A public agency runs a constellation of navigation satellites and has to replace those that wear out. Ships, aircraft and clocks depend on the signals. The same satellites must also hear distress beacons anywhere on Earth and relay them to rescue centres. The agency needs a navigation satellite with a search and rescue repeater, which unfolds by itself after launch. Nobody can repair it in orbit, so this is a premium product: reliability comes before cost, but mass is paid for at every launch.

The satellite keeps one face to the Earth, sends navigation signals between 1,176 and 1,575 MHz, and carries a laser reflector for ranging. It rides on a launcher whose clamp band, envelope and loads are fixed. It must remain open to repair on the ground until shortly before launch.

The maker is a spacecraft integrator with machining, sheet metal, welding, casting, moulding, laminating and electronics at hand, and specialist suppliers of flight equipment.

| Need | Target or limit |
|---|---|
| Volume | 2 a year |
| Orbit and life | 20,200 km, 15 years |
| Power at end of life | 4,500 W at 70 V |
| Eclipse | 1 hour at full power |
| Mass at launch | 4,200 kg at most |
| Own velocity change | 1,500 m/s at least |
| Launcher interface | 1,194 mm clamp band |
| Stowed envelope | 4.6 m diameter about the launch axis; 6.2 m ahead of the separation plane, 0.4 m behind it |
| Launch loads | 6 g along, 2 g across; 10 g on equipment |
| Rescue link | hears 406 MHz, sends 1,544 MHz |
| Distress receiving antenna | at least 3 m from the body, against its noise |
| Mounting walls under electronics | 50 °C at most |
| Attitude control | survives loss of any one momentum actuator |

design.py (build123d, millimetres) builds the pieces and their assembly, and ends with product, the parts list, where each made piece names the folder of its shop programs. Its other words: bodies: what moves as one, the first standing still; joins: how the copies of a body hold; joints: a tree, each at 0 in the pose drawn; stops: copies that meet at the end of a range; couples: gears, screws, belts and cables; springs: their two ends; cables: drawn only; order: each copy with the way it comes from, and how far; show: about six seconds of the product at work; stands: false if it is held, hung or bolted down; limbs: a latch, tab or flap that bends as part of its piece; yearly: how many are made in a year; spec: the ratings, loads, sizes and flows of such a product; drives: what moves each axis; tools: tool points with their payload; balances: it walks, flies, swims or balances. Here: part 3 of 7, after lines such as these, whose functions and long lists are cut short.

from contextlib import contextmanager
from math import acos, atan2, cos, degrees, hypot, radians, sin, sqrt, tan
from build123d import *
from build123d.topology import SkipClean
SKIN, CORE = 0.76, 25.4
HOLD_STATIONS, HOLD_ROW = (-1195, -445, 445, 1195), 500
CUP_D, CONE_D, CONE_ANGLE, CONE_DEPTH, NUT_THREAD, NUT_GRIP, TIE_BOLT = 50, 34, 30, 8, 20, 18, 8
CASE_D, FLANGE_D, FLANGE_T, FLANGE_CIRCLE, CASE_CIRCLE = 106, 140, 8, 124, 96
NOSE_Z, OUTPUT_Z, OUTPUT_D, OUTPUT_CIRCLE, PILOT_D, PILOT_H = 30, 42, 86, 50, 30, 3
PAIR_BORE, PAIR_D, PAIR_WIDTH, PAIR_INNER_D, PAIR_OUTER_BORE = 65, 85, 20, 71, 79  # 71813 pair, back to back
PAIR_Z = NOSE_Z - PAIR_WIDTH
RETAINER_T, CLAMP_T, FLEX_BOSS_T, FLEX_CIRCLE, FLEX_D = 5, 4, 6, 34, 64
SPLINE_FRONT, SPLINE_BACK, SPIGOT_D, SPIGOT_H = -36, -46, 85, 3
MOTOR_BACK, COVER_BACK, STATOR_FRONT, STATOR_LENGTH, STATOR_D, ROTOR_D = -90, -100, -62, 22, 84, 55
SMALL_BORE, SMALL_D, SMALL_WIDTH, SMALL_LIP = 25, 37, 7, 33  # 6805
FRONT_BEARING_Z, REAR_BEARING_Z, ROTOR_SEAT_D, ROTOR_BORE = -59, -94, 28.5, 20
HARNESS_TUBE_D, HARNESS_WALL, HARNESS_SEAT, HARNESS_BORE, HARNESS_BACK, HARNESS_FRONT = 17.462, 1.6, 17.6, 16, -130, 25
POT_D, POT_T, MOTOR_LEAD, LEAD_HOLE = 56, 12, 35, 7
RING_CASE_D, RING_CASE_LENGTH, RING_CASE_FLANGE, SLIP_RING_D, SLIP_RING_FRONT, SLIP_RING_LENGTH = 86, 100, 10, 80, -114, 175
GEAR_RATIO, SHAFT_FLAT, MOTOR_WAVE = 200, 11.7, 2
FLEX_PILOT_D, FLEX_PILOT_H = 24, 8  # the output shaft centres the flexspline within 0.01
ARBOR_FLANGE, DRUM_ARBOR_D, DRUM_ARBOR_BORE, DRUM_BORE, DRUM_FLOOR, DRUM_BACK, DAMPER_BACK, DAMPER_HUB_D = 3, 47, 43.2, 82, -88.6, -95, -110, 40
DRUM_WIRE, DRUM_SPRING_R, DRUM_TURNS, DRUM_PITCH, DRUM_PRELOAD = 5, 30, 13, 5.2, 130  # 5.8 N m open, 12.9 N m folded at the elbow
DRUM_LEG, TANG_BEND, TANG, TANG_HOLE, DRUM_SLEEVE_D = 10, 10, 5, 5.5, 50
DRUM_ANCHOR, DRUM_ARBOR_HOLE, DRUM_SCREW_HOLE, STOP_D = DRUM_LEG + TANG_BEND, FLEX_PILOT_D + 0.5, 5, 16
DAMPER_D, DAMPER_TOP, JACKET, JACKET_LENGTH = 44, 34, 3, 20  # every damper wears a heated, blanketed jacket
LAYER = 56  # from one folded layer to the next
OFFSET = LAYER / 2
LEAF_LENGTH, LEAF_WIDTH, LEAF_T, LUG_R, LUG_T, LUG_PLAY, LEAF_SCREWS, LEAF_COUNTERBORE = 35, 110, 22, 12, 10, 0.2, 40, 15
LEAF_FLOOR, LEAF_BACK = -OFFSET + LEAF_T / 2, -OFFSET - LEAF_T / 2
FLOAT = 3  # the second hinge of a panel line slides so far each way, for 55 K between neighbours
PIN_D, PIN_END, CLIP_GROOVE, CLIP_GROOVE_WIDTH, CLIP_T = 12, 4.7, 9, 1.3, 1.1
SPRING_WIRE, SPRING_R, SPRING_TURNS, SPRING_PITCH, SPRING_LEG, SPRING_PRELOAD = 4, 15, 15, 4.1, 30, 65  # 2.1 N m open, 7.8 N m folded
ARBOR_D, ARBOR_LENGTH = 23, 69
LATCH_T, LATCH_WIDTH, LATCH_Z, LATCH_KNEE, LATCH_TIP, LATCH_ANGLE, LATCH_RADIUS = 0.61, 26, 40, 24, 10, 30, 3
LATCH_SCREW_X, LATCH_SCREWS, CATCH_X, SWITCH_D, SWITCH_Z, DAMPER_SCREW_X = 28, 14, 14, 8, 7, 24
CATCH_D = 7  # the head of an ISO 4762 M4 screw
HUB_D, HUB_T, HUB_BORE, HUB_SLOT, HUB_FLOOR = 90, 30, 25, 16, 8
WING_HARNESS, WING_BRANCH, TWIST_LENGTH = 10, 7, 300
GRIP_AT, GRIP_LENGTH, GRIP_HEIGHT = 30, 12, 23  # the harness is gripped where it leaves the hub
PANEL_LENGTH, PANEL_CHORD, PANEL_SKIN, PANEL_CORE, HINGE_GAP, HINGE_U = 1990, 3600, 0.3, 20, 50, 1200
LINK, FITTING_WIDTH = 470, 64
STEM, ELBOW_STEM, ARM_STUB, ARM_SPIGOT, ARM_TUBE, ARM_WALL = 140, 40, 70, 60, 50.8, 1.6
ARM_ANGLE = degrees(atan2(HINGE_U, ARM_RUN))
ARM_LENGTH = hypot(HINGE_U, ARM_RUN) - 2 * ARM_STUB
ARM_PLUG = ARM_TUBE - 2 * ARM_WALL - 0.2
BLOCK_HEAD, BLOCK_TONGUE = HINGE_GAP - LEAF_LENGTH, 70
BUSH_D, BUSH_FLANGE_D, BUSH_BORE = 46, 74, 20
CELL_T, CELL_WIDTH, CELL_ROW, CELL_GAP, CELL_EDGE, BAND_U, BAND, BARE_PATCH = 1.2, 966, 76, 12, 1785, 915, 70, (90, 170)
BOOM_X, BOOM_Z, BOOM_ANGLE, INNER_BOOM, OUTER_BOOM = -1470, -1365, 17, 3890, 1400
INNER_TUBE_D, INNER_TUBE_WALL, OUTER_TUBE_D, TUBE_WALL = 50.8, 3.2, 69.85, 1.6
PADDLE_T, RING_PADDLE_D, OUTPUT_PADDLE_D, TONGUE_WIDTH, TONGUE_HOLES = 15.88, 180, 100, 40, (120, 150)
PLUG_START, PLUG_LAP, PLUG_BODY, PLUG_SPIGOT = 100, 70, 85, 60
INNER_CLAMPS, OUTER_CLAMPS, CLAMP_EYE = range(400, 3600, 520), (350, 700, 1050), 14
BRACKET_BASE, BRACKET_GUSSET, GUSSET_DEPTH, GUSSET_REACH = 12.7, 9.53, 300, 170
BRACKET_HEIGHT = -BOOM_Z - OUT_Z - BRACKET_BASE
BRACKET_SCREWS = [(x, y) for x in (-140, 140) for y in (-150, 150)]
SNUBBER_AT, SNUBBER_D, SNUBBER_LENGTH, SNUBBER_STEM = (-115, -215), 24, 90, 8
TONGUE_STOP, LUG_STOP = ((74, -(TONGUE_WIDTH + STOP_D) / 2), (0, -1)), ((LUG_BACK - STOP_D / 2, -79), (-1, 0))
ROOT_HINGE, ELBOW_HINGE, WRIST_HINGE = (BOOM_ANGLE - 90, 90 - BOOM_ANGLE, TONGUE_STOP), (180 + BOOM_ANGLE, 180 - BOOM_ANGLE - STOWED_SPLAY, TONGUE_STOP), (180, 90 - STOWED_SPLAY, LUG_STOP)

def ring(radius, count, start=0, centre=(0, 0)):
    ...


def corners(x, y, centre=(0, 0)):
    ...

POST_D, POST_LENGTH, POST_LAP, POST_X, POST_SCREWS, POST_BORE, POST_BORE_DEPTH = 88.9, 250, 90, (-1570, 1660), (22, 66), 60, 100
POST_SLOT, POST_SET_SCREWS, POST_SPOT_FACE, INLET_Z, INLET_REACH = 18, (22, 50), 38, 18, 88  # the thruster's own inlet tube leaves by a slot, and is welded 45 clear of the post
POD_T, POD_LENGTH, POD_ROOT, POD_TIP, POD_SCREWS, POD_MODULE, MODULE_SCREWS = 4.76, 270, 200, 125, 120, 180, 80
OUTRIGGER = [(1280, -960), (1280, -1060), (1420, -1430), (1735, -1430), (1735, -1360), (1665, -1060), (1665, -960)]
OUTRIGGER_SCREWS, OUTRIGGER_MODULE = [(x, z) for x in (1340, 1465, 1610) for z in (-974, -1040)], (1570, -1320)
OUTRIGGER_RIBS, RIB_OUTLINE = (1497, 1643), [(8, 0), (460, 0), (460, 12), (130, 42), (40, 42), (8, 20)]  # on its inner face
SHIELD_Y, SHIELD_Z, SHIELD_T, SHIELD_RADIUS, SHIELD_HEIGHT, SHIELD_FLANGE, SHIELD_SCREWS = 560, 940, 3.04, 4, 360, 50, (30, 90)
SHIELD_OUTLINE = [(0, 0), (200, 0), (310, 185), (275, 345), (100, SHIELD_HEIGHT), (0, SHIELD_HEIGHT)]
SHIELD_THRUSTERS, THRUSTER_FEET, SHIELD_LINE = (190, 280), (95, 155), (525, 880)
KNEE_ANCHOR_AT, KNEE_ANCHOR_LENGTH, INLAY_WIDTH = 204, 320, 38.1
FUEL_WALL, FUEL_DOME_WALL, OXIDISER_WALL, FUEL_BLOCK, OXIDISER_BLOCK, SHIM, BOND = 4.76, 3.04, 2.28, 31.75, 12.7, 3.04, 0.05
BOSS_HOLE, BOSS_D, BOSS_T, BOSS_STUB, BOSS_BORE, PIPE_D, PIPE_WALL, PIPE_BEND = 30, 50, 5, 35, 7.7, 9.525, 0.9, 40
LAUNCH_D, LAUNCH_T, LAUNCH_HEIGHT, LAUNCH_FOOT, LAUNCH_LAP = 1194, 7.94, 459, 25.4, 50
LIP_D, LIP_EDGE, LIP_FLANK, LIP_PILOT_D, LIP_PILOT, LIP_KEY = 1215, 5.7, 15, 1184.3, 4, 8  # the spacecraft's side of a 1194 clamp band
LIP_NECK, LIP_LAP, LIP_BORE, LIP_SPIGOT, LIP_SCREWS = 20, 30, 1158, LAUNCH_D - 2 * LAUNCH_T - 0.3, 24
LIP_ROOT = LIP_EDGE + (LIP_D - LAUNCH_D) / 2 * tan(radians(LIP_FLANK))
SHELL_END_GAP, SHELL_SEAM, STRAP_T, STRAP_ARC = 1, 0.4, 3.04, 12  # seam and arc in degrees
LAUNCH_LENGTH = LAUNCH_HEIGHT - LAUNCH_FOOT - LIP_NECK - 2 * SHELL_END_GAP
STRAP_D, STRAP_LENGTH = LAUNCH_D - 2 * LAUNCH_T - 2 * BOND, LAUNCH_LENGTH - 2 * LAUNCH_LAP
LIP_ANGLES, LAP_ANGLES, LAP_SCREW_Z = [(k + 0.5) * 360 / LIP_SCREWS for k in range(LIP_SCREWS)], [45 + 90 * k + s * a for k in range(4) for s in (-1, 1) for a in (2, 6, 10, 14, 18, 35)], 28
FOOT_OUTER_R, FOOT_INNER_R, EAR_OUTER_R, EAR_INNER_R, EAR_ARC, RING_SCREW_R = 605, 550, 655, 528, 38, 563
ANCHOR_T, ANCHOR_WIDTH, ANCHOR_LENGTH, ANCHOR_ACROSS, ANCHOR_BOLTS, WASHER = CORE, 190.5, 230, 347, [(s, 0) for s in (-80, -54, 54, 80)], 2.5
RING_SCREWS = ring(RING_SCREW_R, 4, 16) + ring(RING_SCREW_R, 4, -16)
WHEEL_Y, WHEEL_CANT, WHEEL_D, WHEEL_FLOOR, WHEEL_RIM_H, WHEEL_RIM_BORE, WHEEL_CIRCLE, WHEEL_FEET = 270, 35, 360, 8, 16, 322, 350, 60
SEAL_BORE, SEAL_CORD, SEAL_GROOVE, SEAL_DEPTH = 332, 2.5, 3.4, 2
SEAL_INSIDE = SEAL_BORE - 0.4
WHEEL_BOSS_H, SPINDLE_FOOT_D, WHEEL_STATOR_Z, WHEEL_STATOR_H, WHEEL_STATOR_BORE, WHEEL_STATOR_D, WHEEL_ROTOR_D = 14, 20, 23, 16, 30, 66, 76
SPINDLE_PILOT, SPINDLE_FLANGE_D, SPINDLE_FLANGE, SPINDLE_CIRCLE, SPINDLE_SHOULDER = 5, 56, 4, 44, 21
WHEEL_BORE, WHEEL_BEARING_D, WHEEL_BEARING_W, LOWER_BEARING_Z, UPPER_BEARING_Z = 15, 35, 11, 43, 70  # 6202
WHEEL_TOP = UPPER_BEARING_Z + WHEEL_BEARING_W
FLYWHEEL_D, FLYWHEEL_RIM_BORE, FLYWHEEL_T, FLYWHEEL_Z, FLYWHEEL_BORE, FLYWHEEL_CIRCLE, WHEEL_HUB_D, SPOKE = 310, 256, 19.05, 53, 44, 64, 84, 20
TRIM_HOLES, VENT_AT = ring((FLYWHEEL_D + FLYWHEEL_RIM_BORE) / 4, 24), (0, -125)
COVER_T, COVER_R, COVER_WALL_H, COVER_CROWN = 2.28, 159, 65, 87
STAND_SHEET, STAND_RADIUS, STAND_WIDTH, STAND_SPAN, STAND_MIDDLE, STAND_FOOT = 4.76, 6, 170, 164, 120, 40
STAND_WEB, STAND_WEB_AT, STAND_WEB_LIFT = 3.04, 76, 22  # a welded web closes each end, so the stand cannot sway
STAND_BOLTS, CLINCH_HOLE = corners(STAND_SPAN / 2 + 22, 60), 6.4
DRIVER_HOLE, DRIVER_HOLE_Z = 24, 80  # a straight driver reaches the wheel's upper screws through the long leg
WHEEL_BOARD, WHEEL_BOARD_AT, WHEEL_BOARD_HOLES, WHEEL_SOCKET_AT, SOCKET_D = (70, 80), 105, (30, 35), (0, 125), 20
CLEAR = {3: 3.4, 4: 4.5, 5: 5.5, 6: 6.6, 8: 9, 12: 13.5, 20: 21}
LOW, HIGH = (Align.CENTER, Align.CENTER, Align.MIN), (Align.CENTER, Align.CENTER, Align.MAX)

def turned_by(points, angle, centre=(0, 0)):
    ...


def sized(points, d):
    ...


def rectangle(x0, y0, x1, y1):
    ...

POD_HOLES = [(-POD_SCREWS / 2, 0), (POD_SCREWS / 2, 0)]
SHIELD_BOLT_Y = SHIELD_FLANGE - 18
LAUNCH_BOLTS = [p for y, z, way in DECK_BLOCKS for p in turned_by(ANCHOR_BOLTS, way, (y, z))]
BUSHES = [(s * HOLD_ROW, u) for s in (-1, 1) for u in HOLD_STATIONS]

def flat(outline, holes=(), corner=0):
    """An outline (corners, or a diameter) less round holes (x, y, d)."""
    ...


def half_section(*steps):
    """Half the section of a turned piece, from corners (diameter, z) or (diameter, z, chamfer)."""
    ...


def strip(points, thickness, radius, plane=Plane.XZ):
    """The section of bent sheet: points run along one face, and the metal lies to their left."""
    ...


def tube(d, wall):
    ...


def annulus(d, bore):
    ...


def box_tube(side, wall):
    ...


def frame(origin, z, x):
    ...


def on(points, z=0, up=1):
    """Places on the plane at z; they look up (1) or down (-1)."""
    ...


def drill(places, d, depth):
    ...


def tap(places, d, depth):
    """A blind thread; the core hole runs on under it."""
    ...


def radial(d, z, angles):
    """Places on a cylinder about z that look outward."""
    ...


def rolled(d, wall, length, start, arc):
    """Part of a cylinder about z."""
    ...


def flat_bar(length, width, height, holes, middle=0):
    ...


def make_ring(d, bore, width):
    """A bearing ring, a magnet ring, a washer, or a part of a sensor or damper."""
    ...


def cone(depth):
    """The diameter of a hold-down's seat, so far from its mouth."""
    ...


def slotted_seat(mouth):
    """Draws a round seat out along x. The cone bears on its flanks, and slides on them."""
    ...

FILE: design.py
SHELL_FORM, STRAP_FORM = (LAUNCH_D, LAUNCH_T, LAUNCH_LENGTH, SHELL_SEAM / 2, 180 - SHELL_SEAM), (STRAP_D, STRAP_T, STRAP_LENGTH, -STRAP_ARC / 2, STRAP_ARC)
SHELL_HOLES = {6: radial(LAUNCH_D, (LAUNCH_LENGTH - LIP_LAP) / 2 + SHELL_END_GAP, [a for a in LIP_ANGLES if a < 180]),
               8: radial(LAUNCH_D, LAP_SCREW_Z - LAUNCH_LENGTH / 2 - SHELL_END_GAP, [a for a in LAP_ANGLES if a < 180])}


def make_launch_shell():
    """One half."""
    with BuildPart() as shell:
        rolled(*SHELL_FORM)
        for d, places in SHELL_HOLES.items():
            drill(places, CLEAR[d], 2 * LAUNCH_T)
    return shell.part


def make_shell_strap():
    with BuildPart() as strap:
        rolled(*STRAP_FORM)
    return strap.part


def launch_outline(more=0):
    """A ring, widened both ways where it crosses the core's corners."""
    with BuildSketch() as outline:
        add(annulus(2 * (EAR_OUTER_R + more), 2 * (EAR_INNER_R - more)))
        half = 45 - EAR_ARC / 2 - degrees(more / EAR_INNER_R)
        for k in range(4):
            add(flat([(0, 0), *(turned_by([(2 * EAR_OUTER_R, 0)], 90 * k + s * half)[0] for s in (-1, 1))]), mode=Mode.SUBTRACT)
        add(annulus(2 * (FOOT_OUTER_R + more), 2 * (FOOT_INNER_R - more)))
        fillet([v for edge in outline.edges().filter_by(GeomType.LINE) for v in edge.vertices()], 9)
    return outline.sketch


def make_launch_foot():
    with BuildPart() as foot:
        extrude(launch_outline(), LAUNCH_FOOT, dir=(0, 0, 1))
        extrude(annulus(LIP_SPIGOT, LIP_BORE), LAUNCH_FOOT + LAUNCH_LAP)
        drill(on(LAUNCH_BOLTS, LAUNCH_FOOT), CLEAR[12], LAUNCH_FOOT)
        drill(on(RING_SCREWS, LAUNCH_FOOT), CLEAR[6], LAUNCH_FOOT)
        drill(radial(LIP_SPIGOT, LAUNCH_FOOT + LAP_SCREW_Z, LAP_ANGLES), 8, LIP_SPIGOT - LIP_BORE)
    return foot.part


def make_ring_anchor():
    with BuildPart() as anchor:
        Box(ANCHOR_T, ANCHOR_WIDTH, ANCHOR_LENGTH, align=HIGH)
        tap(on(turned_by(ANCHOR_BOLTS, 90)), 12, 28)
    return anchor.part


def make_deck_block():
    return flat_bar(ANCHOR_WIDTH, INLAY_WIDTH, CORE, sized(ANCHOR_BOLTS, CLEAR[12]))


def make_launch_lip():
    """z = 0 is the separation plane. The band wedges on the flank, and the adapter's spigot and key enter the recess and the hole. It is bonded and screwed into the shell, so no weld warps it."""
    top = LIP_NECK + LIP_LAP
    with BuildPart() as lip:
        revolve(half_section((LIP_PILOT_D, 0), (LIP_D, 0), (LIP_D, LIP_EDGE), (LAUNCH_D, LIP_ROOT), (LAUNCH_D, LIP_NECK), (LIP_SPIGOT, LIP_NECK), (LIP_SPIGOT, top, 1), (LIP_BORE, top),
                             (LIP_BORE, LIP_PILOT), (LIP_PILOT_D, LIP_PILOT)), Axis.Z)
        drill(on([((LIP_D + LIP_PILOT_D) / 4, 0)], 0, -1), LIP_KEY, LIP_PILOT)
        drill(radial(LIP_SPIGOT, top - LIP_LAP / 2, LIP_ANGLES), 6, LIP_SPIGOT - LIP_BORE)
    return lip.part


def make_thruster_post():
    with BuildPart() as post:
        revolve(half_section((0, 0), (POST_D - 2, 0, 6), (POST_D - 2, POST_LENGTH - 40), (POST_BORE + 8, POST_LENGTH), (POST_BORE, POST_LENGTH, 0.5), (POST_BORE, POST_LENGTH - POST_BORE_DEPTH), (0, POST_LENGTH - POST_BORE_DEPTH)), Axis.Z)
        Box(POST_D, POST_D, POST_LAP, align=(Align.MIN, Align.CENTER, Align.MIN), mode=Mode.SUBTRACT)
        drill([frame((0, 0, z), (1, 0, 0), (0, 0, 1)) for z in POST_SCREWS], CLEAR[6], POST_D)
        drill([frame((-30, 0, z), (1, 0, 0), (0, 0, 1)) for z in POST_SCREWS], 11, POST_D)
        with BuildSketch(Plane.YZ), Locations((0, POST_LENGTH)):
            SlotCenterToCenter(2 * (POST_BORE_DEPTH - INLET_Z), POST_SLOT, rotation=90)
        extrude(amount=POST_D, mode=Mode.SUBTRACT)
        for x, d in ((0, CLEAR[6]), (-POST_SPOT_FACE, 11)):
            drill([frame((x, 0, POST_LENGTH - POST_BORE_DEPTH + z), (1, 0, 0), (0, 0, 1)) for z in POST_SET_SCREWS], d, POST_D)
    return post.part


def make_small_thruster():
    with BuildPart() as thruster:
        revolve(half_section((0, 0), (POST_BORE - 0.1, 0), (POST_BORE - 0.1, 115), (34, 135), (12, 140), (22, 160), (19, 160), (6, 140), (0, 140)), Axis.Z)
        extrude(Pos(Z=INLET_Z) * (Plane.YZ * tube(6.35, PIPE_WALL)), INLET_REACH)
        drill([frame((-POST_BORE / 2, 0, z), (-1, 0, 0), (0, 0, 1)) for z in POST_SET_SCREWS], 6, 12)
    return thruster.part


def make_thruster_pair():
    """Two thrusters in one blanketed block: it stands on z = 0 and fires along +y."""
    with BuildPart() as pair:
        extrude(flat(rectangle(-55, -85, 55, 85), corner=12), 100)
        with Locations(*[frame((x, 85, 50), (0, 1, 0), (1, 0, 0)) for x in (-25, 25)]):
            Cone(8, 15, 35, align=LOW)
        drill(on([(0, -MODULE_SCREWS / 2), (0, MODULE_SCREWS / 2)], 0, -1), 6, 16)
    return pair.part


def make_large_thruster():
    """It stands on z = 0 and fires along +x."""
    with BuildPart() as thruster:
        revolve(Pos(Z=36) * Rot(0, 90, 0) * half_section((0, 60), (44, 60), (44, 190), (56, 190), (56, 260), (16, 280), (56, 335), (52, 335), (8, 280), (0, 280)), Axis((0, 0, 36), (1, 0, 0)))
        extrude(flat(rectangle(THRUSTER_FEET[0] - 15, -15, THRUSTER_FEET[1] + 15, 15)), 30)
        drill(on([(x, 0) for x in THRUSTER_FEET], 0, -1), 5, 14)
    return thruster.part


def make_pod_plate():
    outline = [(-POD_ROOT / 2, -30), (POD_ROOT / 2, -30), (POD_TIP / 2, POD_LENGTH), (-POD_TIP / 2, POD_LENGTH)]
    with BuildPart() as plate:
        extrude(flat(outline, sized(POD_HOLES + [(0, POD_MODULE + s * MODULE_SCREWS / 2) for s in (-1, 1)], CLEAR[6]), 12), POD_T)
    return plate.part


def make_outrigger():
    x, z = OUTRIGGER_MODULE
    with BuildPart() as plate:
        extrude(flat(OUTRIGGER, sized(OUTRIGGER_SCREWS + [(x, z + s * MODULE_SCREWS / 2) for s in (-1, 1)], CLEAR[6]), 12), POD_T)
    return plate.part


def make_outrigger_rib():
    with BuildPart() as rib:
        extrude(flat(RIB_OUTLINE), POD_T)
    return rib.part


SHIELD_PROFILE = [(0, SHIELD_FLANGE), (0, 0), (400, 0)]


def make_plume_shield():
    """x aft, z away from the middle of the deck, the flange toward +y."""
    with BuildPart() as shield:
        extrude(strip(SHIELD_PROFILE, SHIELD_T, SHIELD_RADIUS, Plane.XY), SHIELD_HEIGHT)
        extrude(Plane.XZ * flat(SHIELD_OUTLINE), SHIELD_FLANGE + 1, both=True, mode=Mode.INTERSECT)
        drill([frame((0, SHIELD_BOLT_Y, z), (-1, 0, 0), (0, 1, 0)) for z in SHIELD_SCREWS], CLEAR[5], SHIELD_T)
        drill([frame((x, 0, z), (0, -1, 0), (1, 0, 0)) for x in THRUSTER_FEET for z in SHIELD_THRUSTERS], CLEAR[5], SHIELD_T)
    return shield.part


# ======== Reaction wheel
WHEEL_BOARD_SCREWS = corners(*WHEEL_BOARD_HOLES, (WHEEL_BOARD_AT, 0))
WHEEL_FOOT_SCREWS, SPINDLE_SCREWS = ring(WHEEL_FEET, 4, 45), ring(SPINDLE_CIRCLE / 2, 4, 45)

def make_wheel_base():
    with BuildPart() as base:
        Cylinder(WHEEL_D / 2, WHEEL_RIM_H, align=LOW)
        drill(on([(0, 0)], WHEEL_RIM_H), WHEEL_RIM_BORE, WHEEL_RIM_H - WHEEL_FLOOR)
        Cylinder(SPINDLE_FLANGE_D / 2 + 1, WHEEL_BOSS_H, align=LOW)
        with Locations(*WHEEL_FOOT_SCREWS):
            Cylinder(8, WHEEL_BOSS_H, align=LOW)
        with Locations(*WHEEL_BOARD_SCREWS):
            Cylinder(3.5, WHEEL_BOSS_H, align=LOW)
        extrude(Pos(Z=WHEEL_RIM_H) * annulus(SEAL_INSIDE + 2 * SEAL_GROOVE, SEAL_INSIDE), -SEAL_DEPTH, mode=Mode.SUBTRACT)
        drill(on([(0, 0)], WHEEL_BOSS_H), SPINDLE_FOOT_D, SPINDLE_PILOT + 1)
        tap(on(SPINDLE_SCREWS, WHEEL_BOSS_H), 4, 8)
        drill(on([WHEEL_SOCKET_AT], WHEEL_FLOOR), SOCKET_D, WHEEL_FLOOR)
        drill(on([VENT_AT], WHEEL_FLOOR), 8, WHEEL_FLOOR)
        tap(on(WHEEL_BOARD_SCREWS, WHEEL_BOSS_H), 3, 6)
        tap(on(ring(WHEEL_CIRCLE / 2, 8, 22.5), WHEEL_RIM_H), 4, 9)
        tap(on(WHEEL_FOOT_SCREWS, 0, -1), 5, 8.5)
    return base.part


def make_wheel_spindle():
    seat_top, flange, foot, top = WHEEL_STATOR_Z + WHEEL_STATOR_H, WHEEL_BOSS_H + SPINDLE_FLANGE, WHEEL_BOSS_H - SPINDLE_PILOT, WHEEL_TOP - 0.5
    with BuildPart() as spindle:
        revolve(half_section((0, foot), (SPINDLE_FOOT_D - 0.05, foot, 0.5), (SPINDLE_FOOT_D - 0.05, WHEEL_BOSS_H), (SPINDLE_FLANGE_D, WHEEL_BOSS_H, 0.3), (SPINDLE_FLANGE_D, flange, 0.3), (36, flange),
                             (36, WHEEL_STATOR_Z), (WHEEL_STATOR_BORE - 0.05, WHEEL_STATOR_Z), (WHEEL_STATOR_BORE - 0.05, seat_top, 0.5), (SPINDLE_SHOULDER, seat_top), (SPINDLE_SHOULDER, LOWER_BEARING_Z),
                             (WHEEL_BORE, LOWER_BEARING_Z), (WHEEL_BORE, top, 0.5), (0, top)), Axis.Z)
        drill(on(SPINDLE_SCREWS, flange), CLEAR[4], SPINDLE_FLANGE)
        tap(on([(0, 0)], top), 6, 12)
    return spindle.part


def make_preload_washer():
    with BuildPart() as washer:
        revolve(half_section((CLEAR[6], 0), (SPINDLE_SHOULDER, 0, 0.3), (SPINDLE_SHOULDER, 4, 0.3), (CLEAR[6], 4)), Axis.Z)
    return washer.part


def make_bearing_spacer():
    """Lapped to suit the hub, so that the clamped inner rings hold 100 N of preload and the rotor has no end play."""
    length, bore = UPPER_BEARING_Z - LOWER_BEARING_Z - WHEEL_BEARING_W, WHEEL_BORE + 0.2
    with BuildPart() as spacer:
        revolve(half_section((bore, 0, 0.3), (SPINDLE_SHOULDER, 0, 0.3), (SPINDLE_SHOULDER, length, 0.3), (bore, length, 0.3)), Axis.Z)
    return spacer.part


def make_wheel_vent():
    """The case empties through it on the way up, and the seal only keeps dust out."""
    with BuildPart() as vent:
        revolve(half_section((0, -WHEEL_FLOOR), (8, -WHEEL_FLOOR, 0.8), (8, 0), (0, 0)), Axis.Z)
        with BuildSketch():
            RegularPolygon(6.5, 6, major_radius=False)
        extrude(amount=6)
        drill(on([(0, 0)], 6), 3, 6 + WHEEL_FLOOR)
    return vent.part


def make_wheel_hub():
    bell, lower_top = WHEEL_STATOR_Z + WHEEL_STATOR_H + 2, LOWER_BEARING_Z + WHEEL_BEARING_W
    with BuildPart() as hub:
        revolve(half_section((WHEEL_ROTOR_D + 0.05, WHEEL_STATOR_Z, 0.5), (WHEEL_HUB_D, WHEEL_STATOR_Z, 0.5), (WHEEL_HUB_D, FLYWHEEL_Z, 0.5), (FLYWHEEL_BORE - 0.03, FLYWHEEL_Z), (FLYWHEEL_BORE - 0.03, WHEEL_TOP, 1),
                             (WHEEL_BEARING_D, WHEEL_TOP, 0.5), (WHEEL_BEARING_D, UPPER_BEARING_Z), (WHEEL_BEARING_D - 7, UPPER_BEARING_Z), (WHEEL_BEARING_D - 7, lower_top), (WHEEL_BEARING_D, lower_top), (WHEEL_BEARING_D, bell, 0.5),
                             (WHEEL_ROTOR_D - 4, bell), (WHEEL_ROTOR_D - 4, bell - 2), (WHEEL_ROTOR_D + 0.05, bell - 2)), Axis.Z)
        drill(on(ring(FLYWHEEL_CIRCLE / 2, 3), FLYWHEEL_Z), 5, FLYWHEEL_Z - bell)
    return hub.part


def make_flywheel(stock=0):
    """Set screws in the rim, from both faces, balance the finished rotor in two planes to 10 g mm. stock: what the blank leaves in the windows."""
    with BuildPart() as wheel:
        with BuildSketch(mode=Mode.PRIVATE) as windows:
            add(annulus(FLYWHEEL_RIM_BORE - 2 * stock, WHEEL_HUB_D + 16 + 2 * stock))
            with PolarLocations(0, 3):
                Rectangle(FLYWHEEL_D, SPOKE + 2 * stock, mode=Mode.SUBTRACT)
            fillet(windows.vertices(), 10 - stock)
        extrude(annulus(FLYWHEEL_D, FLYWHEEL_BORE), FLYWHEEL_T)
        extrude(windows.sketch, FLYWHEEL_T, dir=(0, 0, 1), mode=Mode.SUBTRACT)
        drill(on(ring(FLYWHEEL_CIRCLE / 2, 3), FLYWHEEL_T), CLEAR[5], FLYWHEEL_T)
        drill(on(TRIM_HOLES, FLYWHEEL_T), 5, FLYWHEEL_T)
    return wheel.part


COVER_PROFILE = [(0, 0), (45, 0), (COVER_R + COVER_T, COVER_CROWN - COVER_WALL_H), (COVER_R + COVER_T, COVER_CROWN), (WHEEL_D / 2, COVER_CROWN)]


def make_wheel_cover():
    """Spun, its crown at z = 0. It is steel, to shield the board as 7 mm of aluminium would."""
    with BuildPart() as cover:
        revolve(strip(COVER_PROFILE, COVER_T, 3.5), Axis.Z)
        drill(on(ring(WHEEL_CIRCLE / 2, 8, 22.5), COVER_CROWN + COVER_T), CLEAR[4], COVER_T)
    return cover.part


def make_wheel_board():
    with BuildPart() as board:
        extrude(flat(rectangle(-WHEEL_BOARD[0] / 2, -WHEEL_BOARD[1] / 2, WHEEL_BOARD[0] / 2, WHEEL_BOARD[1] / 2), sized(corners(*WHEEL_BOARD_HOLES), 3.2)), 1.6)
    return board.part


def make_wheel_socket():
    with BuildPart() as socket:
        revolve(half_section((0, -18), (22, -18), (22, -3), (28, -3), (28, 0), (SOCKET_D - 0.1, 0), (SOCKET_D - 0.1, 10), (0, 10)), Axis.Z)
    return socket.part


def wheel_stand_profile():
    """The upper face, from the low foot over the slope to the high foot."""
    half, rise = STAND_SPAN / 2, STAND_SPAN / 2 * tan(radians(WHEEL_CANT))
    return [(half + STAND_FOOT, STAND_SHEET), (half, STAND_SHEET), (half, STAND_MIDDLE - rise), (-half, STAND_MIDDLE + rise), (-half, STAND_SHEET), (-half - STAND_FOOT, STAND_SHEET)]


WHEEL_SEAT = Pos(Z=STAND_MIDDLE) * Rot(0, WHEEL_CANT, 0)


def make_wheel_stand():
    with BuildPart() as stand:
        extrude(strip(wheel_stand_profile(), STAND_SHEET, STAND_RADIUS), STAND_WIDTH / 2, both=True)
        drill(on(STAND_BOLTS, STAND_SHEET), CLINCH_HOLE, STAND_SHEET)
        drill([WHEEL_SEAT * place for place in on(WHEEL_FOOT_SCREWS)], CLEAR[5], STAND_SHEET)
        drill([frame((-STAND_SPAN / 2, y, DRIVER_HOLE_Z), (-1, 0, 0), (0, 0, 1)) for x, y in WHEEL_FOOT_SCREWS if x < 0], DRIVER_HOLE, STAND_SHEET)
    return stand.part


def make_wheel_stand_web():
    half, middle, slope = STAND_SPAN / 2 - STAND_SHEET, STAND_MIDDLE - STAND_SHEET / cos(radians(WHEEL_CANT)), tan(radians(WHEEL_CANT))
    with BuildPart() as web:
        with BuildSketch() as outline:
            add(flat([(-half, STAND_WEB_LIFT), (half, STAND_WEB_LIFT), (half, middle - half * slope), (-half, middle + half * slope)]))
            fillet(outline.vertices().sort_by(Axis.Y)[2:], STAND_RADIUS + 1)
        extrude(amount=STAND_WEB)
    return web.part


# ======== Wing drive, and the output bearings that the boom hinges share
CASE_BOLTS, FLANGE_BOLTS, OUTPUT_BOLTS, FLEX_BOLTS = ring(CASE_CIRCLE / 2, 4, 45), ring(FLANGE_CIRCLE / 2, 6), ring(OUTPUT_CIRCLE / 2, 4, 45), ring(FLEX_CIRCLE / 2, 6)


def make_bearing_housing():
    with BuildPart() as housing:
        revolve(half_section((SPIGOT_D, SPLINE_FRONT, 0.5), (CASE_D, SPLINE_FRONT, 0.5), (CASE_D, -FLANGE_T), (FLANGE_D, -FLANGE_T, 0.5), (FLANGE_D, 0, 0.5), (CASE_D, 0), (CASE_D, NOSE_Z, 1),
                             (PAIR_D, NOSE_Z, 0.5), (PAIR_D, PAIR_Z), (PAIR_OUTER_BORE, PAIR_Z), (PAIR_OUTER_BORE, 4), (SPIGOT_D, 4)), Axis.Z)
        drill(on(FLANGE_BOLTS), CLEAR[5], FLANGE_T)
        tap(on(CASE_BOLTS, NOSE_Z), 4, 9)
        tap(on(CASE_BOLTS, SPLINE_FRONT, -1), 4, 9)
    return housing.part


def make_bearing_retainer():
    with BuildPart() as retainer:
        revolve(half_section((PAIR_OUTER_BORE, 0), (CASE_D - 1, 0, 0.5), (CASE_D - 1, RETAINER_T, 0.5), (PAIR_OUTER_BORE, RETAINER_T, 0.5)), Axis.Z)
        drill(on(CASE_BOLTS, RETAINER_T), CLEAR[4], RETAINER_T)
    return retainer.part


def make_output_shaft():
    """Its rear end is faced to suit the measured bearing pair, so that the clamp closes the preload."""
    under, top = NOSE_Z + RETAINER_T + 0.5, OUTPUT_Z + PILOT_H
    with BuildPart() as shaft:
        revolve(half_section((HARNESS_SEAT, PAIR_Z - FLEX_PILOT_H, 0.5), (FLEX_PILOT_D - 0.02, PAIR_Z - FLEX_PILOT_H, 0.5), (FLEX_PILOT_D - 0.02, PAIR_Z),
                             (PAIR_BORE, PAIR_Z, 0.5), (PAIR_BORE, NOSE_Z), (PAIR_INNER_D, NOSE_Z), (PAIR_INNER_D, under), (OUTPUT_D, under, 0.5), (OUTPUT_D, OUTPUT_Z, 0.5),
                             (PILOT_D - 0.04, OUTPUT_Z), (PILOT_D - 0.04, top, 0.5), (HARNESS_BORE, top, 2), (HARNESS_BORE, HARNESS_FRONT), (HARNESS_SEAT, HARNESS_FRONT)), Axis.Z)
        tap(on(OUTPUT_BOLTS, OUTPUT_Z), 6, 12)
        tap(on(FLEX_BOLTS, PAIR_Z, -1), 5, 12)
    return shaft.part


def make_bearing_clamp():
    with BuildPart() as clamp:
        revolve(half_section((FLEX_PILOT_D + 0.2, 0), (PAIR_INNER_D, 0, 0.5), (PAIR_INNER_D, CLAMP_T, 0.5), (FLEX_PILOT_D + 0.2, CLAMP_T, 0.5)), Axis.Z)
        drill(on(FLEX_BOLTS, CLAMP_T), CLEAR[5], CLAMP_T)
    return clamp.part


def make_flexspline():
    top = PAIR_Z - CLAMP_T
    floor = top - FLEX_BOSS_T
    with BuildPart() as spline:
        revolve(half_section((FLEX_PILOT_D, floor), (FLEX_D - 2, floor), (FLEX_D - 2, SPLINE_BACK), (FLEX_D, SPLINE_BACK), (FLEX_D, floor + 1), (45, floor + 1), (45, top), (FLEX_PILOT_D, top)), Axis.Z)
        drill(on(FLEX_BOLTS, top), CLEAR[5], FLEX_BOSS_T)
    return spline.part


def make_circular_spline():
    front, back, spigot = SPLINE_FRONT + SPIGOT_H, SPLINE_BACK - SPIGOT_H + 0.5, SPIGOT_D - 0.03
    with BuildPart() as spline:
        revolve(half_section((FLEX_D + 0.4, back), (spigot, back, 0.5), (spigot, SPLINE_BACK), (CASE_D - 1, SPLINE_BACK), (CASE_D - 1, SPLINE_FRONT), (spigot, SPLINE_FRONT), (spigot, front, 0.5), (FLEX_D + 0.4, front)), Axis.Z)
        drill(on(CASE_BOLTS, SPLINE_FRONT), CLEAR[4], SPLINE_FRONT - SPLINE_BACK)
    return spline.part


def make_motor_housing():
    recess, lip = SPLINE_BACK - SPIGOT_H, FRONT_BEARING_Z + SMALL_WIDTH
    with BuildPart() as housing:
        revolve(half_section((STATOR_D, MOTOR_BACK, 0.5), (CASE_D - 1, MOTOR_BACK, 0.5), (CASE_D - 1, SPLINE_BACK, 0.5), (SPIGOT_D, SPLINE_BACK, 0.5), (SPIGOT_D, recess), (SMALL_LIP, recess), (SMALL_LIP, lip),
                             (SMALL_D, lip), (SMALL_D, FRONT_BEARING_Z, 0.5), (STATOR_D - 8, FRONT_BEARING_Z), (STATOR_D - 8, STATOR_FRONT), (STATOR_D, STATOR_FRONT)), Axis.Z)
        drill(on(CASE_BOLTS, SPLINE_BACK), CLEAR[4], SPLINE_BACK - MOTOR_BACK)
    return housing.part


def make_motor_cover():
    front = REAR_BEARING_Z + SMALL_WIDTH
    with BuildPart() as cover:
        revolve(half_section((SMALL_LIP - 4, COVER_BACK), (CASE_D - 1, COVER_BACK, 1), (CASE_D - 1, MOTOR_BACK, 0.5), (STATOR_D - 0.04, MOTOR_BACK), (STATOR_D - 0.04, front, 0.5), (SMALL_D, front, 0.5), (SMALL_D, REAR_BEARING_Z - MOTOR_WAVE), (SMALL_LIP - 4, REAR_BEARING_Z - MOTOR_WAVE)), Axis.Z)
        drill(on(CASE_BOLTS, MOTOR_BACK), CLEAR[4], MOTOR_BACK - COVER_BACK)
        drill(on([(0, MOTOR_LEAD)], front), LEAD_HOLE, front - COVER_BACK)
    return cover.part


def make_rotor_shaft():
    shoulder = REAR_BEARING_Z + SMALL_WIDTH
    with BuildPart() as shaft:
        revolve(half_section((ROTOR_BORE, REAR_BEARING_Z), (SMALL_BORE, REAR_BEARING_Z, 0.5), (SMALL_BORE, shoulder), (ROTOR_SEAT_D, shoulder, 0.3), (ROTOR_SEAT_D, FRONT_BEARING_Z, 0.3), (SMALL_BORE, FRONT_BEARING_Z),
                             (SMALL_BORE, SPLINE_FRONT, 0.5), (ROTOR_BORE, SPLINE_FRONT)), Axis.Z)
        with Locations((SHAFT_FLAT, 0, SPLINE_BACK)):
            Box(5, SMALL_BORE, SPLINE_FRONT - SPLINE_BACK, align=(Align.MIN, Align.CENTER, Align.MIN), mode=Mode.SUBTRACT)
    return shaft.part


def make_wave_generator():
    with BuildPart() as generator:
        with BuildSketch():
            add(annulus(FLEX_D - 2.2, SMALL_BORE + 0.04))
            with Locations((SHAFT_FLAT + 0.03, 0)):
                Rectangle(3, 12, align=(Align.MIN, Align.CENTER))
        extrude(amount=SPLINE_FRONT - SPLINE_BACK)
    return generator.part


def make_harness_tube():
    with BuildPart() as part:
        extrude(Pos(Z=HARNESS_BACK) * tube(HARNESS_TUBE_D, HARNESS_WALL), HARNESS_FRONT - HARNESS_BACK)
    return part.part


def make_stator(d, bore, length):
    """Laminations with twelve slots; the windings are left out"""
    with BuildPart() as stator:
        with BuildSketch():
            add(annulus(d, bore))
            with PolarLocations((d + bore) / 4, 12):
                Rectangle((d - bore) / 2 - 7, 4, mode=Mode.SUBTRACT)
        extrude(amount=length)
    return stator.part


def make_slip_ring_housing():
    front = COVER_BACK
    with BuildPart() as housing:
        revolve(half_section((SLIP_RING_D + 0.1, front - RING_CASE_LENGTH, 0.5), (RING_CASE_D, front - RING_CASE_LENGTH, 0.5), (RING_CASE_D, front - RING_CASE_FLANGE), (CASE_D - 1, front - RING_CASE_FLANGE, 0.5),
                             (CASE_D - 1, front, 0.5), (SLIP_RING_D + 0.1, front)), Axis.Z)
        drill(on(CASE_BOLTS, front), CLEAR[4], RING_CASE_FLANGE)
        drill([frame((0, CASE_D / 2, front - RING_CASE_FLANGE / 2), (0, 1, 0), (1, 0, 0))], LEAD_HOLE, 16)
    return housing.part


def make_slip_ring_stator():
    with BuildPart() as stator:
        Cylinder(SLIP_RING_D / 2, SLIP_RING_LENGTH, align=HIGH)
        with Locations((0, 0, 30 - SLIP_RING_LENGTH)):
            Box(SLIP_RING_D + 16, 22, 44)
        drill(on([(0, 0)]), 46, SLIP_RING_LENGTH - 20)
    return stator.part


def make_slip_ring_rotor():
    with BuildPart() as rotor:
        Cylinder(19, SLIP_RING_LENGTH - 21, align=HIGH)
        with Locations(*[(0, 0, -4 - 16 * k) for k in range(9)]):
            Cylinder(22.9, 9, align=HIGH)
        drill(on([(0, 0)]), HARNESS_SEAT, SLIP_RING_FRONT - HARNESS_BACK)
        drill(on([(0, 0)]), HARNESS_BORE, 60)
    return rotor.part


# ======== Wing
LEAF_BOLTS = [(0, -LEAF_SCREWS / 2), (0, LEAF_SCREWS / 2)]
LUGS = (-LEAF_WIDTH / 2, LEAF_WIDTH / 2 - 2 * LUG_T - LUG_PLAY)  # two leaves interlock


def make_hinge_leaf(play=0):
    with BuildPart() as leaf:
        with BuildSketch(mode=Mode.PRIVATE) as lug:
            Polygon((0, LEAF_BACK), (LEAF_LENGTH, LEAF_BACK), (LEAF_LENGTH, -6), (0, 6), align=None)
            Circle(LUG_R)
            fillet([v for v in lug.vertices() if abs(hypot(v.X, v.Y) - LUG_R) < 0.01 and v.X > -0.01], 4.5)
        extrude(flat(rectangle(0, LEAF_BACK, LEAF_LENGTH, LEAF_FLOOR)), LEAF_WIDTH / 2, both=True)
        for z in LUGS:
            extrude(Pos(Z=z + play) * lug.sketch, LUG_T - 2 * play)
        drill(on([(0, 0)], LEAF_WIDTH / 2), PIN_D, LEAF_WIDTH)
        bolts = [frame((0, -OFFSET, z), (-1, 0, 0), (0, 1, 0)) for _, z in LEAF_BOLTS]
        drill(bolts, CLEAR[6], LEAF_LENGTH)
        drill(bolts, 11, LEAF_COUNTERBORE)
        drill([frame((0, -OFFSET, SWITCH_Z), (-1, 0, 0), (0, 1, 0))], SWITCH_D, LEAF_LENGTH)
        drill([frame((LATCH_SCREW_X, LEAF_BACK, SWITCH_Z), (0, -1, 0), (1, 0, 0))], 3.4, LEAF_T / 2)
        tap([frame((CATCH_X, LEAF_BACK, LATCH_Z), (0, -1, 0), (1, 0, 0))], 4, 9)
        tap([frame((LATCH_SCREW_X, LEAF_BACK, -LATCH_Z + s * LATCH_SCREWS / 2), (0, -1, 0), (1, 0, 0)) for s in (-1, 1)], 4, 9)
        tap([place for up in (1, -1) for place in on([(DAMPER_SCREW_X, -OFFSET)], up * LEAF_WIDTH / 2, up)], 5, 11)
    return leaf.part


def make_floating_leaf():
    return make_hinge_leaf(FLOAT)


PIN_SHANK, PIN_GROOVE = PIN_D - 0.05, LEAF_WIDTH / 2 + 0.1


def make_hinge_pin():
    """It goes in burnished with molybdenum disulphide."""
    end = [(PIN_SHANK, PIN_GROOVE), (CLIP_GROOVE, PIN_GROOVE), (CLIP_GROOVE, PIN_GROOVE + CLIP_GROOVE_WIDTH), (PIN_SHANK, PIN_GROOVE + CLIP_GROOVE_WIDTH), (PIN_SHANK, LEAF_WIDTH / 2 + PIN_END, 1), (0, LEAF_WIDTH / 2 + PIN_END)]
    with BuildPart() as pin:
        revolve(half_section(*[(d, -z, *broken) for d, z, *broken in end[::-1]], *end), Axis.Z)
    return pin.part


def make_torsion_spring(wire, radius, length, leg):
    with BuildPart() as spring:
        extrude(tube(2 * radius + wire + 0.04, wire + 0.1), (length + wire) / 2 + 0.1, both=True)
        with Locations(*[frame((0, -radius, s * length / 2), (s, 0, 0), (0, 1, 0)) for s in (-1, 1)]):
            Cylinder(wire / 2, leg, align=LOW)
    return spring.part


def make_hinge_spring():
    return make_torsion_spring(SPRING_WIRE, SPRING_R, SPRING_TURNS * SPRING_PITCH, SPRING_LEG)


def make_spring_arbor():
    with BuildPart() as arbor:
        revolve(half_section((PIN_D + 0.2, 0), (ARBOR_D, 0, 1), (ARBOR_D, ARBOR_LENGTH, 1), (PIN_D + 0.2, ARBOR_LENGTH)), Axis.Z)
    return arbor.part


LATCH_PROFILE = [(-LEAF_LENGTH, 0), (LATCH_KNEE, 0), (LATCH_KNEE + LATCH_TIP * cos(radians(LATCH_ANGLE)), LATCH_TIP * sin(radians(LATCH_ANGLE)))]
LATCH_HOLES, LATCH_EYE = [(-LATCH_SCREW_X, s * LATCH_SCREWS / 2) for s in (-1, 1)], (CATCH_X - 0.7, 0, CATCH_D + 2)


def latch_eye():
    with BuildSketch() as eye, Locations(LATCH_EYE[:2]):
        SlotCenterToCenter(2 * FLOAT, LATCH_EYE[2], rotation=90)
    return eye.sketch


def make_hinge_latch():
    """Its bent tip rides up the catch; the far edge of its eye then drops behind it with 0.3 of play."""
    with BuildPart() as latch:
        extrude(strip(LATCH_PROFILE, LATCH_T, LATCH_RADIUS), LATCH_WIDTH / 2, both=True)
        drill(on(LATCH_HOLES, LATCH_T), CLEAR[4], LATCH_T)
        extrude(latch_eye(), LATCH_T, mode=Mode.SUBTRACT)
    return latch.part


def make_latch_switch():
    """The other leaf holds its plunger pressed in by 1.5."""
    with BuildPart() as switch:
        revolve(half_section((0, 0), (3, 0), (3, 2), (SWITCH_D - 0.1, 2), (SWITCH_D - 0.1, 24), (0, 24)), Axis.Z)
    return switch.part


def make_damper_case():
    with BuildPart() as case:
        extrude(Pos(Z=8) * flat(DAMPER_D), DAMPER_TOP - 8)
        extrude(Pos(Z=8) * flat([(0, -15), (15, 0), (DAMPER_SCREW_X + 9, -OFFSET + 7), (DAMPER_SCREW_X + 9, -OFFSET - 9), (DAMPER_SCREW_X - 9, -OFFSET - 9)]), 5)
        extrude(Pos(DAMPER_SCREW_X, -OFFSET) * flat(14), 9)
        drill(on([(DAMPER_SCREW_X, -OFFSET)], 13), CLEAR[5], 13)
        drill(on([(0, 0)], 8, -1), 12, 18)
    return case.part


def make_damper_rotor():
    with BuildPart() as rotor:
        revolve(half_section((19.5, 0), (23, 0), (23, 7.5), (11.9, 7.5), (11.9, 25.5), (0, 25.5), (0, 5.5), (19.5, 5.5)), Axis.Z)
        arm = [(-3, -11), (-11, -3), (-DAMPER_SCREW_X - 9, -OFFSET + 7), (-DAMPER_SCREW_X - 9, -OFFSET - 9), (-DAMPER_SCREW_X + 9, -OFFSET - 9)]
        extrude(flat(arm, [(0, 0, 21), (-DAMPER_SCREW_X, -OFFSET, CLEAR[5])]), 7.5)
    return rotor.part


def make_damper_heater():
    with BuildPart() as jacket:
        with Locations((0, 0, DAMPER_TOP - JACKET_LENGTH)):
            Cylinder(DAMPER_D / 2 + JACKET, JACKET_LENGTH + JACKET, align=LOW)
            Cylinder(DAMPER_D / 2 + BOND, JACKET_LENGTH, align=LOW, mode=Mode.SUBTRACT)
    return jacket.part


def make_wing_hub():
    """The harness leaves through the slot."""
    with BuildPart() as hub:
        Cylinder(HUB_D / 2, HUB_T, align=LOW)
        with BuildSketch(Plane.XY.offset(HUB_FLOOR)):
            with Locations((-HUB_D / 2, 0)):
                SlotCenterToCenter(HUB_D, HUB_SLOT)
        extrude(amount=HUB_T, mode=Mode.SUBTRACT)
        drill(on([(0, 0)], 0, -1), PILOT_D, PILOT_H + 1)
        drill(on([(0, 0)], HUB_T), HUB_BORE, HUB_T)
        drill(on(OUTPUT_BOLTS, HUB_T), CLEAR[6], HUB_T)
        drill(on(OUTPUT_BOLTS, HUB_T), 11, HUB_T - 10)
        tap(on(LEAF_BOLTS, HUB_T), 6, 13)
    return hub.part


def make_cable_grip():
    with BuildPart() as grip:
        with Locations((-GRIP_AT, 0, HUB_FLOOR)):
            Box(GRIP_LENGTH, HUB_SLOT, HUB_T - HUB_FLOOR, align=(Align.MAX, Align.CENTER, Align.MIN))
        drill([frame((-GRIP_AT, 0, GRIP_HEIGHT), (1, 0, 0), (0, 1, 0))], WING_HARNESS, GRIP_LENGTH)
    return grip.part


def leaf_taps(x, way):
    """The two threads that take a hinge leaf, in a face across x."""
    return [frame((x, y, 0), (way, 0, 0), (0, 0, 1)) for _, y in LEAF_BOLTS]


def make_root_link():
    length = LINK - 2 * LEAF_LENGTH
    with BuildPart() as link:
        with BuildSketch():
            Rectangle(length, FITTING_WIDTH, align=(Align.MIN, Align.CENTER))
            with Locations((length / 2, 0)), GridLocations(115, 0, 3, 1):
                RectangleRounded(107, FITTING_WIDTH - 12, 10, mode=Mode.SUBTRACT)
        extrude(amount=OFFSET, both=True)
        tap(leaf_taps(0, -1) + leaf_taps(length, 1), 6, 13)
    return link.part


def make_yoke_fitting(stem, ways):
    """A stem for a hinge leaf, and a spigot for each arm."""
    with BuildPart() as fitting:
        for reach, half in ((ARM_STUB + ARM_SPIGOT, ARM_PLUG / 2), (ARM_STUB, OFFSET)):
            with BuildSketch() as outline:
                Rectangle(stem + 8, FITTING_WIDTH, align=(Align.MIN, Align.CENTER))
                for way in ways:
                    with Locations(Pos(stem, 0) * Rot(0, 0, way) * Pos(reach / 2, 0)):
                        Rectangle(reach, ARM_PLUG)
                offset(amount=9)
                offset(amount=-9)
            extrude(amount=half, both=True)
        if stem > 100:
            with BuildSketch():
                with Locations((stem / 2 + 10, 0)):
                    RectangleRounded(stem - 40, FITTING_WIDTH - 16, 10)
            extrude(amount=OFFSET, both=True, mode=Mode.SUBTRACT)
        tap(leaf_taps(0, -1), 6, 13)
    return fitting.part


def make_yoke_apex():
    return make_yoke_fitting(STEM, (ARM_ANGLE, -ARM_ANGLE))


def make_yoke_elbow():
    return make_yoke_fitting(ELBOW_STEM, (ARM_ANGLE,))


def make_yoke_arm():
    with BuildPart() as arm:
        extrude(box_tube(ARM_TUBE, ARM_WALL), ARM_LENGTH)
    return arm.part


def make_hinge_block():
    with BuildPart() as block:
        Box(BLOCK_HEAD, FITTING_WIDTH, LAYER, align=(Align.MIN, Align.CENTER, Align.CENTER))
        Box(BLOCK_HEAD + BLOCK_TONGUE, FITTING_WIDTH, PANEL_CORE, align=(Align.MIN, Align.CENTER, Align.CENTER))
        tap(leaf_taps(0, -1), 6, 13)
    return block.part


def panel_outline():
    return flat(rectangle(-PANEL_LENGTH / 2, -PANEL_CHORD / 2, PANEL_LENGTH / 2, PANEL_CHORD / 2), sized(BUSHES, BUSH_D + 0.2))


def make_panel_skin():
    with BuildPart() as skin:
        extrude(panel_outline(), PANEL_SKIN)
    return skin.part


def make_panel_honeycomb(hinge_edges):
    with BuildPart() as core:
        extrude(panel_outline(), PANEL_CORE)
        with Locations(*[(s * PANEL_LENGTH / 2, u, 0) for s in hinge_edges for u in (-HINGE_U, HINGE_U)]):
            Box(2 * BLOCK_TONGUE + 0.4, FITTING_WIDTH + 0.4, PANEL_CORE, align=LOW, mode=Mode.SUBTRACT)
    return core.part


def bush_blank():
    under, nose = -PANEL_CORE / 2 - PANEL_SKIN, CONE_DEPTH - 1
    with BuildPart() as bush:
        revolve(half_section((BUSH_BORE, -OFFSET), (BUSH_D, -OFFSET, 0.5), (BUSH_D, under - 3), (BUSH_FLANGE_D, under - 3, 0.5),
                             (BUSH_FLANGE_D, under), (BUSH_D, under), (BUSH_D, OFFSET, 0.5), (CONE_D - 0.2, OFFSET), (cone(nose) - 0.2, OFFSET + nose), (BUSH_BORE, OFFSET + nose)), Axis.Z)
    return bush.part


def make_panel_bush():
    """Folded, its cone points at the wall and sits in the cup, or in the seat of the bush under it."""
    with BuildPart() as bush:
        add(bush_blank())
        slotted_seat(Pos(Z=-OFFSET) * Rot(180, 0, 0))
    return bush.part


def make_cell_module(start, end, snubbers=False, diodes=()):
    """Strings of covered cells on a polyimide carrier, bare round the hold-downs."""
    rows = round((end - start) / CELL_ROW)
    with BuildPart() as module:
        with BuildSketch():
            add(flat(rectangle(-CELL_WIDTH / 2, start, CELL_WIDTH / 2, end)))
            with Locations(*[(s * CELL_WIDTH / 4, start + k * (end - start) / rows) for k in range(1, rows) for s in (-1, 1)]):
                Rectangle(CELL_WIDTH / 2 - 24, CELL_GAP, mode=Mode.SUBTRACT)
            with Locations(*[(0, u) for u in HOLD_STATIONS if start < u < end]):
                Rectangle(*BARE_PATCH, mode=Mode.SUBTRACT)
            if snubbers:
                with Locations((-240, 760), (240, 760)):
                    Rectangle(40, 90, mode=Mode.SUBTRACT)
            for x in diodes:
                with Locations((x, start)):
                    Rectangle(100, 70, mode=Mode.SUBTRACT)
        extrude(amount=CELL_T)
    return module.part


# ======== Boom
def paddle_outline(d, holes):
    with BuildSketch() as sketch:
        Circle(d / 2)
        Rectangle(PLUG_START + PLUG_LAP - 0.5, TONGUE_WIDTH, align=(Align.MIN, Align.CENTER))
        fillet([v for v in sketch.vertices() if 0 < v.X < d / 2], 12)
        for x, y, size in holes + [(x, 0, CLEAR[6]) for x in TONGUE_HOLES]:
            with Locations((x, y)):
                Circle(size / 2, mode=Mode.SUBTRACT)
    return sketch.sketch


OUTPUT_HOLES = [(0, 0, PILOT_D), *sized(OUTPUT_BOLTS, CLEAR[6])]
DRUM_MIDDLE = (DRUM_FLOOR - ARBOR_FLANGE) / 2
TANG_TIP = DRUM_TURNS * DRUM_PITCH / 2 + TANG_BEND + TANG
STOP_HEIGHT = FLANGE_T + OUTPUT_Z + PADDLE_T - 0.2


def stop_posts(hinge):
    """Open and stowed, as the output stands."""
    _, fold, ((x, y), _) = hinge
    return [(x, y), *turned_by([(x, -y)], fold)]


def drum_holes(hinge):
    return [(0, 0, CASE_D + 0.1), *sized(turned_by(FLANGE_BOLTS, hinge[0]), 5), *sized(turned_by(stop_posts(hinge), hinge[0]), CLEAR[8])]


def latch_seat(stop):
    (x, y), (a, b) = stop
    return frame((x - a * CATCH_X, y - b * CATCH_X, PADDLE_T), (0, 0, 1), (a, b, 0))


def make_ring_paddle(hinge):
    with BuildPart() as paddle:
        extrude(paddle_outline(RING_PADDLE_D, drum_holes(hinge)), PADDLE_T)
    return paddle.part


def make_elbow_paddle():
    return make_ring_paddle(ELBOW_HINGE)


def make_wrist_paddle():
    return make_ring_paddle(WRIST_HINGE)


def make_output_paddle():
    with BuildPart() as paddle:
        extrude(paddle_outline(OUTPUT_PADDLE_D, OUTPUT_HOLES), PADDLE_T)
        tap([latch_seat(TONGUE_STOP) * place for place in on(LATCH_HOLES)], 4, 9)
    return paddle.part


def make_stop_post():
    with BuildPart() as post:
        revolve(half_section((0, 0), (STOP_D, 0, 0.3), (STOP_D, STOP_HEIGHT, 0.5), (0, STOP_HEIGHT)), Axis.Z)
        tap(on([(0, 0)], 0, -1), 8, 17)
        tap(on([(0, 0)], STOP_HEIGHT), 4, 10)
    return post.part


def make_drum_arbor():
    top, end, bore = PAIR_Z - CLAMP_T, DRUM_FLOOR + 1.6, DRUM_ARBOR_HOLE
    with BuildPart() as arbor:
        revolve(half_section((bore, top), (DRUM_ARBOR_D, top), (DRUM_ARBOR_D, ARBOR_FLANGE), (DRUM_BORE, ARBOR_FLANGE, 0.5), (DRUM_BORE, -ARBOR_FLANGE, 0.5), (DRUM_ARBOR_D, -ARBOR_FLANGE),
                             (DRUM_ARBOR_D, end, 0.8), (DRUM_ARBOR_BORE, end), (DRUM_ARBOR_BORE, -ARBOR_FLANGE), (bore, -ARBOR_FLANGE)), Axis.Z)
        drill(on(FLEX_BOLTS, top), CLEAR[5], top + ARBOR_FLANGE)
        drill(on([(DRUM_ANCHOR, -DRUM_SPRING_R)], ARBOR_FLANGE), TANG_HOLE, 2 * ARBOR_FLANGE)
    return arbor.part


def make_drum_spring():
    length = DRUM_TURNS * DRUM_PITCH
    with BuildPart() as spring:
        add(make_torsion_spring(DRUM_WIRE, DRUM_SPRING_R, length, DRUM_LEG / 2))
        for s in (-1, 1):
            start = (s * DRUM_LEG / 2, -DRUM_SPRING_R, s * length / 2)
            with BuildLine() as path:
                FilletPolyline(start, (s * DRUM_ANCHOR, -DRUM_SPRING_R, s * length / 2), (s * DRUM_ANCHOR, -DRUM_SPRING_R, s * TANG_TIP), radius=TANG_BEND)
            sweep(Plane(start, (0, 1, 0), (s, 0, 0)) * flat(DRUM_WIRE), path.wire())
    return spring.part


def make_drum_sleeve():
    return make_ring(DRUM_SLEEVE_D, DRUM_ARBOR_D + 0.2, -ARBOR_FLANGE - DRUM_FLOOR - 0.6)


def make_spring_drum():
    front, spigot = SPLINE_FRONT + SPIGOT_H, SPIGOT_D - 0.04
    with BuildPart() as drum:
        revolve(half_section((ROTOR_BORE, DRUM_BACK), (CASE_D - 1, DRUM_BACK, 0.5), (CASE_D - 1, SPLINE_FRONT, 0.5), (spigot, SPLINE_FRONT), (spigot, front, 0.5), (DRUM_BORE, front), (DRUM_BORE, DRUM_FLOOR), (ROTOR_BORE, DRUM_FLOOR)), Axis.Z)
        drill(on(CASE_BOLTS, SPLINE_FRONT), DRUM_SCREW_HOLE, SPLINE_FRONT - DRUM_BACK)
        drill(on([(-DRUM_ANCHOR, -DRUM_SPRING_R)], DRUM_FLOOR), TANG_HOLE, DRUM_FLOOR - DRUM_BACK)
    return drum.part


def make_drum_damper_case():
    with BuildPart() as case:
        extrude(flat(CASE_D - 1, [(0, 0, DAMPER_HUB_D + 0.2), *sized(CASE_BOLTS, CLEAR[4])]), DRUM_BACK - DAMPER_BACK)
    return case.part

def make_boom_plug(d, wall):
    end, spigot = PLUG_BODY + PLUG_SPIGOT, d - 2 * wall - 0.15
    with BuildPart() as plug:
        revolve(half_section((0, 0), (d - 1, 0, 3), (d - 1, PLUG_BODY), (spigot, PLUG_BODY), (spigot, end, 1), (spigot - 8, end), (spigot - 8, PLUG_BODY), (0, PLUG_BODY)), Axis.Z)
        with Locations((-PADDLE_T / 2, 0, 0)):
            Box(d, d, PLUG_LAP, align=(Align.MIN, Align.CENTER, Align.MIN), mode=Mode.SUBTRACT)
        drill([frame((0, 0, x - PLUG_START), (1, 0, 0), (0, 0, 1)) for x in TONGUE_HOLES], 6, d)
    return plug.part


def make_inner_boom_plug():
    return make_boom_plug(INNER_TUBE_D, INNER_TUBE_WALL)


def make_outer_boom_plug():
    return make_boom_plug(OUTER_TUBE_D, TUBE_WALL)


TUBE_START = PLUG_START + PLUG_BODY


def make_inner_boom_tube():
    with BuildPart() as part:
        extrude(tube(INNER_TUBE_D, INNER_TUBE_WALL), INNER_BOOM - 2 * TUBE_START)
    return part.part


def make_outer_boom_tube():
    with BuildPart() as part:
        extrude(tube(OUTER_TUBE_D, TUBE_WALL), OUTER_BOOM - 2 * TUBE_START)
    return part.part


def clamp_eye(d):
    return d / 2 + 2 + CLAMP_EYE / 2


def make_cable_clamp(d):
    with BuildPart() as clamp:
        with BuildSketch():
            Circle(d / 2 + 3)
            with Locations((clamp_eye(d), 0)):
                Circle(CLAMP_EYE / 2 + 3)
                Circle(CLAMP_EYE / 2, mode=Mode.SUBTRACT)
            Circle(d / 2, mode=Mode.SUBTRACT)
        extrude(amount=12, both=True)
    return clamp.part


SNUBBER_SEAT = frame((*SNUBBER_AT, PADDLE_T / 2), (0, -1, 0), (1, 0, 0))


def make_bracket_plate():
    x, y = SNUBBER_AT
    outline = [(-160, BRACKET_HEIGHT), (-165, 60), (x - 20, y), (x + 15, y), (55, -70), (90, 20), (160, 300), (160, BRACKET_HEIGHT)]
    with BuildPart() as plate:
        extrude(flat(outline, drum_holes(ROOT_HINGE) + sized([(-80, 290), (80, 290)], 80)), PADDLE_T)
        drill([SNUBBER_SEAT], SNUBBER_STEM, 22)
        with Locations(SNUBBER_SEAT * Pos(Z=-22)):
            Cone(0, SNUBBER_STEM / 2, 0.3 * SNUBBER_STEM, align=HIGH, mode=Mode.SUBTRACT)
    return plate.part


def make_snubber():
    """It stands ahead of the stowed antenna's tip disc."""
    stem = SNUBBER_STEM - 0.1
    with BuildPart() as snubber:
        revolve(half_section((0, -20), (stem, -20, 0.5), (stem, 0), (SNUBBER_D, 0, 3), (SNUBBER_D, SNUBBER_LENGTH - 50), (SNUBBER_D / 2, SNUBBER_LENGTH), (0, SNUBBER_LENGTH)), Axis.Z)
    return snubber.part


def make_bracket_base():
    with BuildPart() as base:
        extrude(flat(rectangle(-180, -190, 180, 190), sized(BRACKET_SCREWS, CLEAR[8]) + sized(corners(75, 95), 80), 20), BRACKET_BASE)
    return base.part


def make_bracket_gusset():
    with BuildPart() as gusset:
        extrude(flat([(0, 0), (GUSSET_REACH, 0), (GUSSET_REACH, 15), (15, GUSSET_DEPTH), (0, GUSSET_DEPTH)]), BRACKET_GUSSET)
    return gusset.part
